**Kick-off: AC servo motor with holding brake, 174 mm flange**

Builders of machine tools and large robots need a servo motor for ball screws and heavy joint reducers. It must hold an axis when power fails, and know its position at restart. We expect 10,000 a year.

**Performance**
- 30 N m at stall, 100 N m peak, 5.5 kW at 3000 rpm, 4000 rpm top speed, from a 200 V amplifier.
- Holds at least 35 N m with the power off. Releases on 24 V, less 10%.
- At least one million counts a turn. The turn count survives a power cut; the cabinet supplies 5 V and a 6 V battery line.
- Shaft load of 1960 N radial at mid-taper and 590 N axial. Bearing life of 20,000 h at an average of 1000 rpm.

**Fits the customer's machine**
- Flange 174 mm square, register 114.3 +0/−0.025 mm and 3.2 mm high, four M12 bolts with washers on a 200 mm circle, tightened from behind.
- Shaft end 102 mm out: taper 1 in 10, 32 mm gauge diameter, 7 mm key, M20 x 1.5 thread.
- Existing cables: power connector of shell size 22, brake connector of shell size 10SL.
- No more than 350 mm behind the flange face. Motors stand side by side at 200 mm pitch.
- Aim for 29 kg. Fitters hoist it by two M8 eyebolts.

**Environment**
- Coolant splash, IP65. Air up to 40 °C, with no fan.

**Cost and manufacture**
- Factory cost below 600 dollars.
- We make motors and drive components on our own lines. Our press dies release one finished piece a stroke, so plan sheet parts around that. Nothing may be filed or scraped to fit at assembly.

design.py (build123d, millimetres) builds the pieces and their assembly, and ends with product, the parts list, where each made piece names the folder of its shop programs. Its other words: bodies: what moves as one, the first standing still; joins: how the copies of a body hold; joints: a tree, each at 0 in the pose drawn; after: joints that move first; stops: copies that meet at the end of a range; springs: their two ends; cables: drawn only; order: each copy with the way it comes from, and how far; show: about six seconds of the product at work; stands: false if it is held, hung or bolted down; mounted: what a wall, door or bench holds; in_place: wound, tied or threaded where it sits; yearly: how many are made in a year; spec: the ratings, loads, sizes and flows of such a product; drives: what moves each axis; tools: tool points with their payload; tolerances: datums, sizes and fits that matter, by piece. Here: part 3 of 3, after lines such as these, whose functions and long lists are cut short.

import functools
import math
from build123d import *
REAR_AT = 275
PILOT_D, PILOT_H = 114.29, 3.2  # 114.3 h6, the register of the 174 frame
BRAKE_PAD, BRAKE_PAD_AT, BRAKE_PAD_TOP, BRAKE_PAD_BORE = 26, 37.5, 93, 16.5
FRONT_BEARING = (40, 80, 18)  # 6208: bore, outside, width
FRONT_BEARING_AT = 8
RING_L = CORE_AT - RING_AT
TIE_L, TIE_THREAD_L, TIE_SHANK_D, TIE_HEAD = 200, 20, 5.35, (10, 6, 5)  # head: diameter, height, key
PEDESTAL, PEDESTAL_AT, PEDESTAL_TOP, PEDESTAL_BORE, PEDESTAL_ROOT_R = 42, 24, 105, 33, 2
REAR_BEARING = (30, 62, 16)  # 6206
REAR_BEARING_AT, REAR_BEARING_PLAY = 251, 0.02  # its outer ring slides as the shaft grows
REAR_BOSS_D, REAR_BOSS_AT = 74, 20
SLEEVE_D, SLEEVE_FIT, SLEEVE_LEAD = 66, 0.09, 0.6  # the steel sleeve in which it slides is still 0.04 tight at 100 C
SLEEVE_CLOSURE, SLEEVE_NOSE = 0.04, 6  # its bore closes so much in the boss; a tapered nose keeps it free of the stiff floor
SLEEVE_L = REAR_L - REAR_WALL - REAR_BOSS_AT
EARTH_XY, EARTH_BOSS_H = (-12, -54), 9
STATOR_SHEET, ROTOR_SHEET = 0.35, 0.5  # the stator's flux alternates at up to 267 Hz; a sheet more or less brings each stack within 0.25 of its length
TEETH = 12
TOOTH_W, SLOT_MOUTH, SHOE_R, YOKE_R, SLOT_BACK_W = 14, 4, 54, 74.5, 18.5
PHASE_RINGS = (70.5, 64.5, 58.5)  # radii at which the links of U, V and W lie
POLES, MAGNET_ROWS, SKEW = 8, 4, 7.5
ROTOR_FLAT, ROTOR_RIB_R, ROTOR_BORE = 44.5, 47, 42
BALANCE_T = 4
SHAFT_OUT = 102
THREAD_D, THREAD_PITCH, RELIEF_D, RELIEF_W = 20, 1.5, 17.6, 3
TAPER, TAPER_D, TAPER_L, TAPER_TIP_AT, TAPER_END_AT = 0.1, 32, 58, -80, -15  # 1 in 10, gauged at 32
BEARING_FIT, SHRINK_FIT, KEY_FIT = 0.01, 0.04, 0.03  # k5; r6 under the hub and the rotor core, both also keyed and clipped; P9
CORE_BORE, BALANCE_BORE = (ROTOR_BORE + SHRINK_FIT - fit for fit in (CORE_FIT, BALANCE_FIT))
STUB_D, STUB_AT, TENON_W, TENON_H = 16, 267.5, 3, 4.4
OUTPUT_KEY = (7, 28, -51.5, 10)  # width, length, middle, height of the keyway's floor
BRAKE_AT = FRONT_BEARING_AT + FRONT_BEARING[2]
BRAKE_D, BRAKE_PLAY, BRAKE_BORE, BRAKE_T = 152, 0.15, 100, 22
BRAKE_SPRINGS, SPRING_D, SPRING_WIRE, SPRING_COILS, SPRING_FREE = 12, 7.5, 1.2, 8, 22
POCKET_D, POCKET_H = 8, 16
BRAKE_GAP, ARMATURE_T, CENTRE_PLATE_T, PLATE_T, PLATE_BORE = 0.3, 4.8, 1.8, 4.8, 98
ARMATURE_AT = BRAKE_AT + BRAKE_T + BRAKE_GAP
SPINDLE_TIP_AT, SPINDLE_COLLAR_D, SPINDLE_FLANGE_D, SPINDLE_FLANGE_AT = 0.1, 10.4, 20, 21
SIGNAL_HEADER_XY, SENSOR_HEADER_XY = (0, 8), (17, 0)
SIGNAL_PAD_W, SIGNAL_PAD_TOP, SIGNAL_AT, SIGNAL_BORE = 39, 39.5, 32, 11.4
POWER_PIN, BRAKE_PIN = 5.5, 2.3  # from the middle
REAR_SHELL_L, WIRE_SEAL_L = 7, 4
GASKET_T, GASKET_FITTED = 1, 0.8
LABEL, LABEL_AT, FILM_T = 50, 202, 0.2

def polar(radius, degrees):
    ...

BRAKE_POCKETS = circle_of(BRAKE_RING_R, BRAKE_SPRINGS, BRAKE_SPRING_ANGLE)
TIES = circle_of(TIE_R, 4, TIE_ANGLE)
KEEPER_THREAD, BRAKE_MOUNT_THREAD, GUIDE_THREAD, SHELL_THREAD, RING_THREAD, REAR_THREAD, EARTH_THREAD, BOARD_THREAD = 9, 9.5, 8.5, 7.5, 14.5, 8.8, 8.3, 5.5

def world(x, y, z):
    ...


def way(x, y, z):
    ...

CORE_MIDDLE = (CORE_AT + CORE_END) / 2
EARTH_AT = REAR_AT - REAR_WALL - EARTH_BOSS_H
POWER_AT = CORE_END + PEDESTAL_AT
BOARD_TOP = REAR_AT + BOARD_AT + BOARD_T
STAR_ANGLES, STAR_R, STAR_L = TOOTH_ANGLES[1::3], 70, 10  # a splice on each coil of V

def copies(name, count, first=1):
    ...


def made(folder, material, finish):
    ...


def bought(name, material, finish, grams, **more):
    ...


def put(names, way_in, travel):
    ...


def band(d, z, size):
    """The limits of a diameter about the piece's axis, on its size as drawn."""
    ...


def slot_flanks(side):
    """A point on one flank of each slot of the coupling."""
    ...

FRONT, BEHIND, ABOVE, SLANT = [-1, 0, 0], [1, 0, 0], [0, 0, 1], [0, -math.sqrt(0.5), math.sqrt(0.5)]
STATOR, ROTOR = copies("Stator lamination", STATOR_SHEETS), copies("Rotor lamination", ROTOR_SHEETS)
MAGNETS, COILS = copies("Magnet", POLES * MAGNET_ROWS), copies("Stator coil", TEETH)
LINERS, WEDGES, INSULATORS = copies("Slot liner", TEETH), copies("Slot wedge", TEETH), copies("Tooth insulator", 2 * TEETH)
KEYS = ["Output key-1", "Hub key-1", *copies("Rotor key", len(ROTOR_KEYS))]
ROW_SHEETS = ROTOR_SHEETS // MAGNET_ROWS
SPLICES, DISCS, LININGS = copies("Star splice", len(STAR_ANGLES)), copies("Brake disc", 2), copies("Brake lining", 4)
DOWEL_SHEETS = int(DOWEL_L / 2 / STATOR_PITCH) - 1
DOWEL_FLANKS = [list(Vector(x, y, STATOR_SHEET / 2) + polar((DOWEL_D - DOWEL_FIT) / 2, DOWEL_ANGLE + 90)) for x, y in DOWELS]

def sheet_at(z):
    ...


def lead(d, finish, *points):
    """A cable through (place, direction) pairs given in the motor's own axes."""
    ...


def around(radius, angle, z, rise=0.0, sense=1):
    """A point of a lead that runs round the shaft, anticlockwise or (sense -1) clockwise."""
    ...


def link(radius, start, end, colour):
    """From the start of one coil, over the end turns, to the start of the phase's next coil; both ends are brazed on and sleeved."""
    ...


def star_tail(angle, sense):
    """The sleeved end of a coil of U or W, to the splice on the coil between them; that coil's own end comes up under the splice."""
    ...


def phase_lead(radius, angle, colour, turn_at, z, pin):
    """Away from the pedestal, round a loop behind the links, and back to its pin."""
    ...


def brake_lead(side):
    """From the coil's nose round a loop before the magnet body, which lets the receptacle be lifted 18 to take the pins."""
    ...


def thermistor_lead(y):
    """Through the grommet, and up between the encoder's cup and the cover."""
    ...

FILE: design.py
PHASE_LEAD_D, LINK_D, TAIL_D = 4.2, 3.4, 2.4  # over the insulation: FEP wire of 6 and 4 mm2, and the winding's wire in a glass sleeve
PHASE_STARTS, PHASE_COLOURS = (90, 120, 60), ("red plastic", "white plastic", "black plastic")
POWER_SEALS = PEDESTAL_TOP + GASKET_FITTED - REAR_SHELL_L - WIRE_SEAL_L
BRAKE_SEALS = BRAKE_PAD_TOP + GASKET_FITTED - REAR_SHELL_L - WIRE_SEAL_L
# The loops let the crimped pins be drawn 40 out of the pedestal, and be clicked into the receptacle or released there: angle, station and pin of each
LOOP_RADII, NEAR_LOOP_AT, FAR_LOOP_AT = (72, 43), 253, 258
PHASE_LOOPS = [(35, FAR_LOOP_AT, (POWER_PIN, POWER_AT + POWER_PIN)), (155, NEAR_LOOP_AT, (-POWER_PIN, POWER_AT - POWER_PIN)), (25, NEAR_LOOP_AT, (POWER_PIN, POWER_AT - POWER_PIN))]
SIGNAL_LOOP_R, SIGNAL_LOOP_AT = 24.5, REAR_AT + 35.5  # one turn under the cap lets the cover be lifted clear of the plug

# Supply, all from the amplifier and the cabinet, which also holds the fuses and the stop circuit (it brakes the shaft, drops the 24 V, then opens the contactor):
#   3 x 200 V, 31 A at stall, 115 A peak: power receptacle pins A, B, C -> phase leads U, V, W of 6 mm2 -> links of 4 mm2 -> four coils in parallel each -> four star splices
#   protective earth: power receptacle pin D -> earth lead of 6 mm2 -> ring terminal and its own locked screw on a bare boss of the rear casting
#     -> two pressed dowels -> welded core -> two pressed dowels -> end ring -> flange screws -> front casting
#   24 V, 1.25 A, switched and suppressed in the cabinet: brake receptacle -> two leads -> brake coil (19 ohms)
#   5 V, 0.15 A and one RS-485 pair: signal receptacle -> six-core lead -> signal header -> optical sensor, turn counter, controller and line driver on the encoder board
#   6 V battery, under 0.1 mA, in the same lead: -> diode, hold-up capacitors, 3.3 V regulator -> the turn counter alone
#   winding thermistor -> two leads -> thermistor header on the encoder board, which reports it with the position
CABLES = [
    *[phase_lead(radius, angle, colour, *loop) for radius, angle, colour, loop in zip(PHASE_RINGS, PHASE_STARTS, PHASE_COLOURS, PHASE_LOOPS)],
    *[link(radius, angle + 90 * k, angle + 90 * (k + 1), colour) for radius, angle, colour in zip(PHASE_RINGS, PHASE_STARTS, PHASE_COLOURS) for k in (-2, -1, 0)],
    *[star_tail(angle, sense) for angle in STAR_ANGLES for sense in (1, -1)],
    lead(PHASE_LEAD_D, "green plastic", ((EARTH_XY[0] - 14.5, EARTH_XY[1], EARTH_AT - 2.8), (-1, 0, 0)), *[around(LOOP_RADII[0], angle, FAR_LOOP_AT, 0, -1) for angle in (205, 175, 145)],
         ((-26, 58, FAR_LOOP_AT), (1, 0.1, 0)), ((-POWER_PIN, 78, FAR_LOOP_AT + 1), (0, 1, 0)), ((-POWER_PIN, POWER_SEALS, POWER_AT + POWER_PIN), (0, 1, 0))),
    *[brake_lead(side) for side in (-1, 1)],
    lead(2.6, "grey plastic", ((0, SIGNAL_PAD_TOP - 5.2, REAR_AT + SIGNAL_AT), (0, -1, 0)), *[around(SIGNAL_LOOP_R, angle, SIGNAL_LOOP_AT) for angle in range(120, 361, 60)],
         ((11, 22.5, BOARD_TOP + 4), (-1, 0.1, -0.2)), ((SIGNAL_HEADER_XY[0], SIGNAL_HEADER_XY[1] + 4.8, BOARD_TOP + 2.1), (0, -1, 0))),
    *[thermistor_lead(y) for y in (-0.625, 0.625)],
]

product = {
    "name": "AC servo motor with holding brake, 174 mm flange",
    "yearly": 10000,
    "pieces": {
        "Front casting": made("front_casting", "cast iron", "#1d1e22 paint"),
        "End ring": {**made("end_ring", "aluminium A380", "#1d1e22 paint"),
                     "threads": [{"male": False, "d": 6, "pitch": 1, "from": [x, y, RING_L], "to": [x, y, RING_L - RING_THREAD]} for x, y in TIES]},
        "Stator lamination": made("stator_lamination", "electrical steel M270-35A", "#1d1e22 paint"),
        "Rear casting": made("rear_casting", "aluminium A380", "#1d1e22 paint"),
        "Bearing sleeve": made("bearing_sleeve", "steel C45", "steel"),
        "Encoder cover": made("encoder_cover", "PBT-GF30", "#d8283c plastic"),
        "Tie bolt": {**made("tie_bolt", "bolt steel 23MnB4", "blackened steel"), "threads": [{"male": True, "d": 6, "pitch": 1, "from": [0, 0, -TIE_L], "to": [0, 0, TIE_THREAD_L - TIE_L]}]},
        "Slot liner": made("slot_liner", "PET", "white plastic"),
        "Slot wedge": made("slot_wedge", "PET", "white plastic"),
        "Tooth insulator": made("tooth_insulator", "PPS-GF40", "black plastic"),
        "Shaft": {**made("shaft", "alloy steel 42CrMo4", "steel"), "threads": [{"male": True, "d": THREAD_D, "pitch": THREAD_PITCH, "from": [0, 0, -SHAFT_OUT], "to": [0, 0, TAPER_TIP_AT - RELIEF_W]}]},
        "Rotor lamination": made("rotor_lamination", "electrical steel M400-50A", "steel"),
        "Balance plate": made("balance_plate", "aluminium 5052-H32", "aluminium"),
        "Bearing keeper": made("bearing_keeper", "steel DC01", "zinc steel"),
        "Brake magnet body": made("brake_magnet_body", "mild steel S235", "zinc steel"),
        "Brake spring": made("brake_spring", "spring steel", "steel"),
        "Brake guide": made("brake_guide", "stainless steel 303", "stainless steel"),
        "Armature": made("armature", "mild steel S235", "blackened steel"),
        "Centre plate": made("centre_plate", "mild steel S235", "blackened steel"),
        "Brake disc": made("brake_disc", "steel C45", "steel"),
        "Brake lining": made("brake_lining", "bakelite", "brown plastic"),
        "Brake plate": made("brake_plate", "mild steel S235", "blackened steel"),
        "Brake hub": made("brake_hub", "sintered steel", "steel"),
        "Coupling": made("coupling", "PBT-GF30", "white plastic"),
        "Encoder base": made("encoder_base", "aluminium A380", "aluminium"),
        "Encoder spacer": made("encoder_spacer", "free-cutting steel 11SMnPb30", "steel"),
        "Encoder spindle": made("encoder_spindle", "stainless steel 303", "stainless steel"),
        "Lock ring": made("lock_ring", "brass C360", "brass"),
        "Encoder board": made("encoder_board", "FR4", "green plastic"),
        "Stator coil": bought("enamelled copper wire 1.4, class H, a coil of 44 turns", "copper", "copper", 222),
        "Brake coil": bought("enamelled copper wire 0.5, a potted coil of 570 turns, 24 V 30 W", "copper", "copper", 410),
        "Magnet": bought("neodymium magnet N38UH 27 x 35.7 x 5, crowned", "neodymium", "nickel", 30.2),
        "Rotor band": bought("glass banding tape in epoxy", "glass fibre", "#c9b26b plastic", 42),
        "Star splice": bought("insulated crimp splice, three wires of 1.5 mm2", "copper", "white plastic", 1),
        "Thermistor": bought("winding thermistor NTC 100k in a polyester sleeve", "PET", "white plastic", 0.5),
        "Front bearing inner ring": bought("ball bearing 6208-2RZ C3 40x80x18, dynamic rating 32 kN", "bearing steel 100Cr6", "steel", 115),
        "Front bearing outer ring": bought("ball bearing 6208-2RZ C3 40x80x18, dynamic rating 32 kN", "bearing steel 100Cr6", "steel", 255),
        "Rear bearing inner ring": bought("ball bearing 6206-2RZ C3 30x62x16", "bearing steel 100Cr6", "steel", 62),
        "Rear bearing outer ring": bought("ball bearing 6206-2RZ C3 30x62x16", "bearing steel 100Cr6", "steel", 138),
        "Encoder bearing inner ring": {"bought": "BEARING 688"},
        "Encoder bearing outer ring": {"bought": "BEARING 688"},
        "Wave spring": bought("wave spring washer 61 x 53 x 0.6 for a 6206 bearing, 85 N/mm", "spring steel", "blackened steel", 3.4, flexible=True),
        "Bearing snap ring": bought("circlip DIN 471 40x1.75", "spring steel", "blackened steel", 6, flexible=True),
        "Hub snap ring": bought("circlip DIN 471 48x1.75", "spring steel", "blackened steel", 8, flexible=True),
        "Rotor snap ring": bought("circlip DIN 471 42x1.75", "spring steel", "blackened steel", 6.5, flexible=True),
        "Gap shim": bought("shim ring DIN 988 4x8x0.3", "spring steel", "steel", 0.09),
        "Rotor shim": bought("shim ring DIN 988 42x52x0.5", "spring steel", "steel", 2.9),
        "Sealing washer": bought("bonded sealing washer M6, 6.7x10x1, steel with an NBR lip", "steel DC01", "zinc steel", 0.25),
        "Earth washer": bought("serrated lock washer DIN 6798 A 4.3", "spring steel", "zinc steel", 0.12),
        "Preload washer": bought("wave spring washer 15.6 x 13 x 0.2 for a 688 bearing, 20 N/mm", "spring steel", "steel", 0.09, flexible=True),
        "Shaft seal": bought("radial shaft seal 35x90x7 NBR, moulded to order", "rubber NBR", "black rubber", 45),
        "Spigot O-ring": {"bought": "ORING 159x1.5", "material": "rubber NBR"},
        "Cover O-ring": {"bought": "ORING 100x2", "material": "rubber NBR"},
        "Signal O-ring": {"bought": "ORING 9x1.5", "material": "rubber NBR"},
        "Output key": bought("parallel key JIS B 1301 7x7x28, round ends", "steel C45", "steel", 11),
        "Hub key": bought("parallel key DIN 6885 A 8x7x25", "steel C45", "steel", 10),
        "Rotor key": bought("parallel key DIN 6885 A 8x7x70", "steel C45", "steel", 30),
        "Spring washer": bought("spring washer DIN 127 B20", "spring steel", "zinc steel", 16),
        "Shaft nut": {"bought": "ISO4032 M20x1.5", "finish": "blackened steel"},
        "Flange screw": {"bought": "ISO4762 M6x60", "finish": "blackened steel"},
        "Dowel": {"bought": "ISO2338 6x16"},
        "Keeper screw": {"bought": "ISO4762 M4x10"},
        "Plate screw": {"bought": "ISO10642 M4x25"},
        "Brake screw": {"bought": "ISO4762 M5x30"},
        "Receptacle screw": {"bought": "ISO7045 M3x10", "finish": "blackened steel"},
        "Earth screw": {"bought": "ISO4762 M4x8"},
        "Encoder screw": {"bought": "ISO7380 M4x10"},
        "Board screw": {"bought": "ISO7045 M2.5x6"},
        "Cover screw": {"bought": "ISO7380 M4x10", "finish": "blackened steel"},
        "Signal screw": {"bought": "TAPPING 2.9x9.5", "finish": "blackened steel"},
        "Power receptacle": bought("sealed receptacle MS3452 22-22P, IP67, 4 rear-release crimp pins, 46 A 500 V", "aluminium", "black paint", 55),
        "Brake receptacle": bought("sealed receptacle MS3452 10SL-4P, IP67, 2 rear-release crimp pins, 13 A", "aluminium", "black paint", 12),
        "Signal receptacle": bought("flanged signal receptacle, 10 pins, 3 A, IP67", "PBT-GF30", "black plastic", 5),
        "Power gasket": bought("flange gasket for shell 22", "rubber NBR", "black rubber", 1),
        "Brake gasket": bought("flange gasket for shell 10SL", "rubber NBR", "black rubber", 0.5),
        "Brake cap": bought("vinyl dust cap 5/8 inch", "PVC", "black plastic", 2),
        "Signal cap": bought("vinyl dust cap 12", "PVC", "black plastic", 0.6),
        "Cardboard tube": bought("cardboard tube 39 x 35 x 40", "card", "#c8b084 paint", 12),
        "Grommet": bought("slit rubber grommet 6 x 2.8 for a 5 mm wall", "rubber NBR", "black rubber", 0.3),
        "Earth terminal": bought("crimp ring terminal M4, 6 mm2", "copper", "tin", 2),
        "Code disc": bought("chrome on glass code disc 44 x 8 x 1", "glass", "chrome", 3.7),
        "Optical sensor": bought("reflective optical encoder chip with its LED, 22 bits, 5 V, to 125 C", "PBT", "black plastic", 0.1),
        "Turn counter": bought("battery-buffered Hall turn counter chip, 3 to 5.5 V, 10 microamperes, 12000 rpm, to 125 C", "PBT", "black plastic", 0.03),
        "Turn magnet": bought("neodymium magnet N35SH 4 x 2, magnetised across", "neodymium", "nickel", 0.19),
        "Signal header": bought("JST GH header and plug, 6 ways", "PA6", "white plastic", 0.4),
        "Thermistor header": bought("JST GH header and plug, 2 ways", "PA6", "white plastic", 0.2),
        "Rating label": bought("self-adhesive rating label 50 x 50", "PET", "#f0dc14 plastic", 0.7),
        "Sticker packet": bought("backing sheet of the warning stickers", "PET", "#c4dde0 plastic", 0.9),
        "Large sticker": bought("warning sticker, triangle 35", "PET", "#f0dc14 plastic", 0.15),
        "Small sticker": bought("warning sticker, triangle 14", "PET", "#f0dc14 plastic", 0.03),
        "Packet tape": bought("adhesive tape 30 wide", "PET", "white plastic", 0.2),
    },
    "bodies": {
        "frame": ["Front casting-1"],
        "rotor": ["Shaft-1", *KEYS, "Spring washer-1", "Shaft nut-1", "Rotor shim-1", "Rotor snap ring-1", *ROTOR, *MAGNETS, *copies("Balance plate", 2), "Rotor band-1",
                  "Front bearing inner ring-1", "Rear bearing inner ring-1", "Bearing snap ring-1", "Brake hub-1", "Hub snap ring-1", *DISCS, *LININGS,
                  "Coupling-1", "Encoder spindle-1", "Lock ring-1", "Code disc-1", "Turn magnet-1", *copies("Encoder bearing inner ring", 2)],
        "armature": ["Armature-1"],
    },
    "joins": [
        # Every screw inside the motor is set with thread-locking compound, which isn't listed
        *[[a, b, "weld"] for a, b in zip(STATOR, STATOR[1:])],  # seams along the outside of the stack, dressed flush, and varnish between the sheets
        ["End ring-1", STATOR[0], "glue"], ["Rear casting-1", STATOR[-1], "glue"],  # flange sealant, all round and about each tie bolt; the bolts carry the load
        *[[name, "End ring-1" if k < 2 else "Rear casting-1", "press"] for k, name in enumerate(copies("Dowel", 4))],
        *[[name, sheet, "press"] for k, name in enumerate(copies("Dowel", 4)) for sheet in (STATOR[:DOWEL_SHEETS] if k < 2 else STATOR[-DOWEL_SHEETS:])],
        ["Bearing sleeve-1", "Rear casting-1", "press"],
        # Impregnating varnish bonds insulation and coils over their whole length, and splices and thermistor are laced on before it
        *[[name, sheet, "glue"] for name in LINERS for sheet in (STATOR[0], STATOR[-1])],
        *[[name, STATOR[0] if k < TEETH else STATOR[-1], "glue"] for k, name in enumerate(INSULATORS)],
        *[[name, INSULATORS[k + end], "glue"] for k, name in enumerate(COILS) for end in (0, TEETH)],
        *[[a, b, "glue"] for a, b in zip(WEDGES, LINERS)],
        *[[name, coil, "glue"] for name, coil in zip(SPLICES, COILS[1::3])], ["Thermistor-1", COILS[0], "glue"],
        *[[name, "Shaft-1", "press"] for name in (*ROTOR, *copies("Balance plate", 2), "Brake hub-1", "Front bearing inner ring-1", "Rear bearing inner ring-1", *KEYS)],
        *[[name, ROTOR[k // POLES * ROW_SHEETS + sheet], "glue"] for k, name in enumerate(MAGNETS) for sheet in (1, ROW_SHEETS - 2)],  # bonded to every sheet under it
        *[["Rotor band-1", name, "glue"] for name in copies("Balance plate", 2)],  # its resin cures onto the magnets too
        *[[f"{place} snap ring-1", "Shaft-1", "snap"] for place in ("Bearing", "Hub", "Rotor")],
        ["Lock ring-1", "Encoder spindle-1", "press"],
        ["Shaft seal-1", "Front casting-1", "press"],
        ["Brake coil-1", "Brake magnet body-1", "glue"],
        *[[name, DISCS[k // 2], "glue"] for k, name in enumerate(LININGS)],
        # The retaining compound on the encoder's bearings sets while the wave washer loads them
        *[[name, "Encoder base-1", "glue"] for name in copies("Encoder bearing outer ring", 2)],
        *[[name, "Encoder spindle-1", "glue"] for name in copies("Encoder bearing inner ring", 2)],
        ["Code disc-1", "Encoder spindle-1", "glue"], ["Turn magnet-1", "Encoder spindle-1", "glue"],
        *[[name, "Encoder board-1", "solder"] for name in ("Optical sensor-1", "Turn counter-1", "Signal header-1", "Thermistor header-1")],
        ["Brake cap-1", "Brake receptacle-1", "press"], ["Signal cap-1", "Signal receptacle-1", "press"], ["Cardboard tube-1", "Power receptacle-1", "press"],
        ["Rating label-1", sheet_at(LABEL_AT), "glue"],  # stuck on the paint of all the sheets under it
        *[[name, "Sticker packet-1", "glue"] for name in (*copies("Large sticker", 2), *copies("Small sticker", 2), "Packet tape-1")],
        ["Packet tape-1", "Rear casting-1", "glue"],
    ],
    "joints": [
        {"name": "shaft", "type": "hinge", "on": "frame", "moves": "rotor", "at": world(0, 0, FRONT_BEARING_AT), "axis": BEHIND, "after": {"brake": -BRAKE_GAP}},
        # The springs close this slide and the brake coil, which is no drive of the controller's, opens it
        {"name": "brake", "type": "slide", "on": "frame", "moves": "armature", "at": world(0, 0, ARMATURE_AT), "axis": BEHIND, "range": [-BRAKE_GAP, 0]},
    ],
    "stops": [{"joint": "brake", "at": -BRAKE_GAP, "between": ["Armature-1", "Brake magnet body-1"]}, {"joint": "brake", "at": 0, "between": ["Armature-1", "Brake lining-1"]}],
    "springs": [{"copy": f"Brake spring-{k + 1}", "from": ["frame", world(x, y, BRAKE_AT + BRAKE_T - POCKET_H)], "to": ["armature", world(x, y, ARMATURE_AT)]} for k, (x, y) in enumerate(BRAKE_POCKETS)],
    "drives": [
        # All twelve coils act on all magnets; 30 N m hold at stall, 17.5 at 3000 rpm, and 4000 rpm need a weakened field
        {"joint": "shaft", "by": ["Stator coil-1", "Magnet-1"], "rated": 30, "peak": 100, "speed": 24000, "brake": True},
    ],
    "tools": [{"on": "Shaft-1", "at": world(0, 0, OUTPUT_KEY[2]), "payload_kg": 200}],
    "cables": CABLES,
    "order": [
        # The sheets of each core are stacked in a fixture and go on as one pack, the rotor's at 300 C and its balance plates at 160 C; here they go one by one
        # The stator's sheets lie as they leave the die, with their dowel slots in line
        {"group": "stator", "steps": [
            {"put": [STATOR[0]]},
            *[put(name, BEHIND, 5) for name in STATOR[1:]],
            put(LINERS, BEHIND, 160), put(INSULATORS[:TEETH], FRONT, 20), put(INSULATORS[TEETH:], BEHIND, 20),
            {"put": COILS, "in_place": "wound"},
            put(WEDGES, BEHIND, 170), put([*SPLICES, "Thermistor-1"], BEHIND, 15)]},
        {"group": "rotor", "steps": [
            {"put": ["Shaft-1"]}, put("Balance plate-1", BEHIND, 200), put(KEYS[1:], ABOVE, 20),
            *[put(name, BEHIND, 195) for name in ROTOR],
            put("Balance plate-2", BEHIND, 50), put("Rotor shim-1", BEHIND, 45), put("Rotor snap ring-1", BEHIND, 45),
            *[put(name, way(*polar(1, 360 * k / POLES + (SKEW if k < len(MAGNETS) / 2 else -SKEW) / 2), 0), 15) for k, name in enumerate(MAGNETS)],
            {"put": ["Rotor band-1"], "in_place": "wound"},
            put(["Rear bearing inner ring-1", "Rear bearing outer ring-1"], BEHIND, 30), put("Brake hub-1", FRONT, 170), put("Hub snap ring-1", FRONT, 160)]},
        *[{"group": f"friction disc {k + 1}", "steps": [{"put": [name]}, put(LININGS[2 * k], FRONT, 10), put(LININGS[2 * k + 1], BEHIND, 10)]} for k, name in enumerate(DISCS)],
        # The brake is closed on a splined mandrel, which leaves both discs clamped centred and with a gap under the lead notch, where the hub has the tooth over its key
        {"group": "brake", "steps": [
            {"put": ["Brake magnet body-1"]}, put("Brake coil-1", BEHIND, 25), put(copies("Brake spring", BRAKE_SPRINGS), BEHIND, 25), put(copies("Brake guide", 4), BEHIND, 15),
            put("Armature-1", BEHIND, 25), put("@friction disc 1", BEHIND, 15), put("Centre plate-1", BEHIND, 15), put("@friction disc 2", BEHIND, 15),
            put(copies("Gap shim", 4), BEHIND, 10), put("Brake plate-1", BEHIND, 15), put(copies("Plate screw", 4), BEHIND, 30)]},
        {"group": "drive end", "steps": [
            {"put": ["Front casting-1"]}, put(["Front bearing inner ring-1", "Front bearing outer ring-1"], BEHIND, 55), put("Bearing keeper-1", BEHIND, 35), put(copies("Keeper screw", 4), BEHIND, 45),
            put("@brake", BEHIND, 35), put(copies("Brake screw", 4), BEHIND, 55),
            put("Brake gasket-1", ABOVE, 10), put("Brake receptacle-1", ABOVE, 20), put(copies("Receptacle screw", 4), ABOVE, 30),
            # The rotor comes keyway up, with 24 V on the brake so that the discs yield to the hub's nose; the press starts only for the last 17
            put("@rotor", BEHIND, 180), put("Bearing snap ring-1", FRONT, 120)]},
        {"group": "board", "steps": [{"put": ["Encoder board-1"]}, put(["Optical sensor-1", "Turn counter-1"], FRONT, 5), put(["Signal header-1", "Thermistor header-1"], BEHIND, 10)]},
        {"group": "encoder", "steps": [
            {"put": ["Encoder base-1"]}, put(["Encoder bearing inner ring-1", "Encoder bearing outer ring-1"], BEHIND, 25), put("Encoder spacer-1", BEHIND, 20), put("Preload washer-1", BEHIND, 20),
            put(["Encoder bearing inner ring-2", "Encoder bearing outer ring-2"], BEHIND, 20), put("Encoder spindle-1", BEHIND, 30), put("Lock ring-1", FRONT, 15), put("Turn magnet-1", BEHIND, 10),
            # The spindle turns in its own bearings under a camera while the disc is pushed until its track runs true within 0.004 (0.4 minutes of arc); then UV light sets the glue
            put("Code disc-1", BEHIND, 10),
            # The board is slid in its screw holes to the best signal before the screws are tightened
            put("@board", BEHIND, 10), put(copies("Board screw", 4), BEHIND, 15)]},
        {"group": "signal socket", "steps": [{"put": ["Signal receptacle-1"]}, put("Signal O-ring-1", [0, 0, -1], 10)]},
        {"group": "cover", "steps": [{"put": ["Encoder cover-1"]}, put("@signal socket", ABOVE, 15), put(copies("Signal screw", 2), ABOVE, 20)]},
        {"group": "front ring", "steps": [{"put": ["End ring-1"]}, put(copies("Dowel", 2), BEHIND, 15), put("Spigot O-ring-1", FRONT, 10)]},
        {"put": ["Rear casting-1"]}, put("Bearing sleeve-1", FRONT, 45), put(copies("Dowel", 2, 3), FRONT, 15),
        put("Earth terminal-1", FRONT, 40), put("Earth washer-1", FRONT, 40), put("Earth screw-1", FRONT, 45), put("Wave spring-1", FRONT, 45),
        # The leads are laid out through the pedestal, and the thermistor's plug through its hole, before the stator is pressed home
        put("@stator", FRONT, 35), put("Grommet-1", BEHIND, 12), put("@front ring", FRONT, 20), put(copies("Sealing washer", 4), BEHIND, 10), put(copies("Tie bolt", 4), BEHIND, 210),
        put("Power gasket-1", ABOVE, 10), put("Power receptacle-1", ABOVE, 20), put(copies("Receptacle screw", 4, 5), ABOVE, 35),
        put("@drive end", FRONT, 230), put(copies("Flange screw", 4), FRONT, 75), put("Shaft seal-1", FRONT, 115),
        put("Coupling-1", BEHIND, 15), put("@encoder", BEHIND, 15), put(copies("Encoder screw", 4), BEHIND, 20),
        put("Cover O-ring-1", BEHIND, 40), put("@cover", BEHIND, 45), put(copies("Cover screw", 4), BEHIND, 25),
        put("Output key-1", ABOVE, 15), put("Spring washer-1", FRONT, 30), put("Shaft nut-1", FRONT, 25),
        put(["Brake cap-1", "Signal cap-1", "Cardboard tube-1", "Rating label-1"], ABOVE, 25),
        put("Sticker packet-1", SLANT, 10), put([*copies("Large sticker", 2), *copies("Small sticker", 2)], SLANT, 10), put("Packet tape-1", SLANT, 10),
    ],
    "show": [
        {"move": {"brake": -BRAKE_GAP}, "seconds": 0.4},
        {"move": {"shaft": 180}, "seconds": 1}, {"move": {"shaft": -90}, "seconds": 1.2}, {"move": {"shaft": 1080}, "seconds": 3},
        {"move": {"brake": 0}, "seconds": 0.4},
    ],
    "spec": {
        "grams": 29000, "volts": 200, "watts": 5500, "ip": 65,
        "mates": [["Front casting-1", "PCD 200"], ["Shaft-1", "M20x1.5"]],
        "loads": [{"on": "Shaft-1", "newtons": 1960, "way": [0, 0, -1], "at": world(0, 0, OUTPUT_KEY[2])}, {"on": "Shaft-1", "newtons": 590, "way": BEHIND, "at": world(0, 0, -SHAFT_OUT)}, {"joint": "shaft", "newton_metres": 100}],
    },
    "tolerances": {
        # The round dowel hole centres and earths the core: its punch is kept so that the dowel is always tight
        "Stator lamination": {"datums": [[YOKE_R, 0, 0], *DOWEL_FLANKS], "features": [{"at": DOWEL_FLANKS[0], "size": [-0.02, 0.02]}]},
        # 40 k5, 30 k5 and 42 r6, and the tenon's width
        "Shaft": {"features": [band(FRONT_BEARING[0] + BEARING_FIT, FRONT_BEARING_AT + FRONT_BEARING[2] / 2, [-0.008, 0.003]),
                               band(REAR_BEARING[0] + BEARING_FIT, REAR_BEARING_AT + REAR_BEARING[2] / 2, [-0.008, 0.001]),
                               band(ROTOR_BORE + SHRINK_FIT, CORE_MIDDLE, [-0.006, 0.01]),
                               {"at": [STUB_D / 2 - 2, TENON_W / 2, STUB_AT + TENON_H / 2], "place": 0.01}]},
        "Rotor lamination": {"features": [band(CORE_BORE, ROTOR_SHEET / 2, [-0.038, 0.036])]},
        "Balance plate": {"features": [band(BALANCE_BORE, BALANCE_T / 2, "JS7")]},
        # The sleeve stays tight in its hot boss, and the bearing free in the cold sleeve
        "Rear casting": {"features": [band(SLEEVE_D, REAR_BOSS_AT + SLEEVE_L / 2, "JS7")]},
        "Bearing sleeve": {"features": [band(SLEEVE_D + SLEEVE_FIT, SLEEVE_L / 2, "js6"), band(REAR_BEARING[1] + REAR_BEARING_PLAY + SLEEVE_CLOSURE, SLEEVE_L / 2, "JS6")]},
        # The register of the 174 frame, 114.275 to 114.3
        "Front casting": {"features": [band(PILOT_D, -PILOT_H / 2, [-0.015, 0.01])]},
        # The coupling grips its tenons, and they don't split it
        "Encoder spindle": {"features": [{"at": [-TENON_W / 2, 0, SPINDLE_TIP_AT + TENON_H / 2], "place": 0.01}]},
        "Coupling": {"datums": slot_flanks(-1), "features": [{"at": at, "place": 0.01} for at in slot_flanks(1)]},
    },
    "stands": False,
    "mounted": ["Front casting-1"],
}
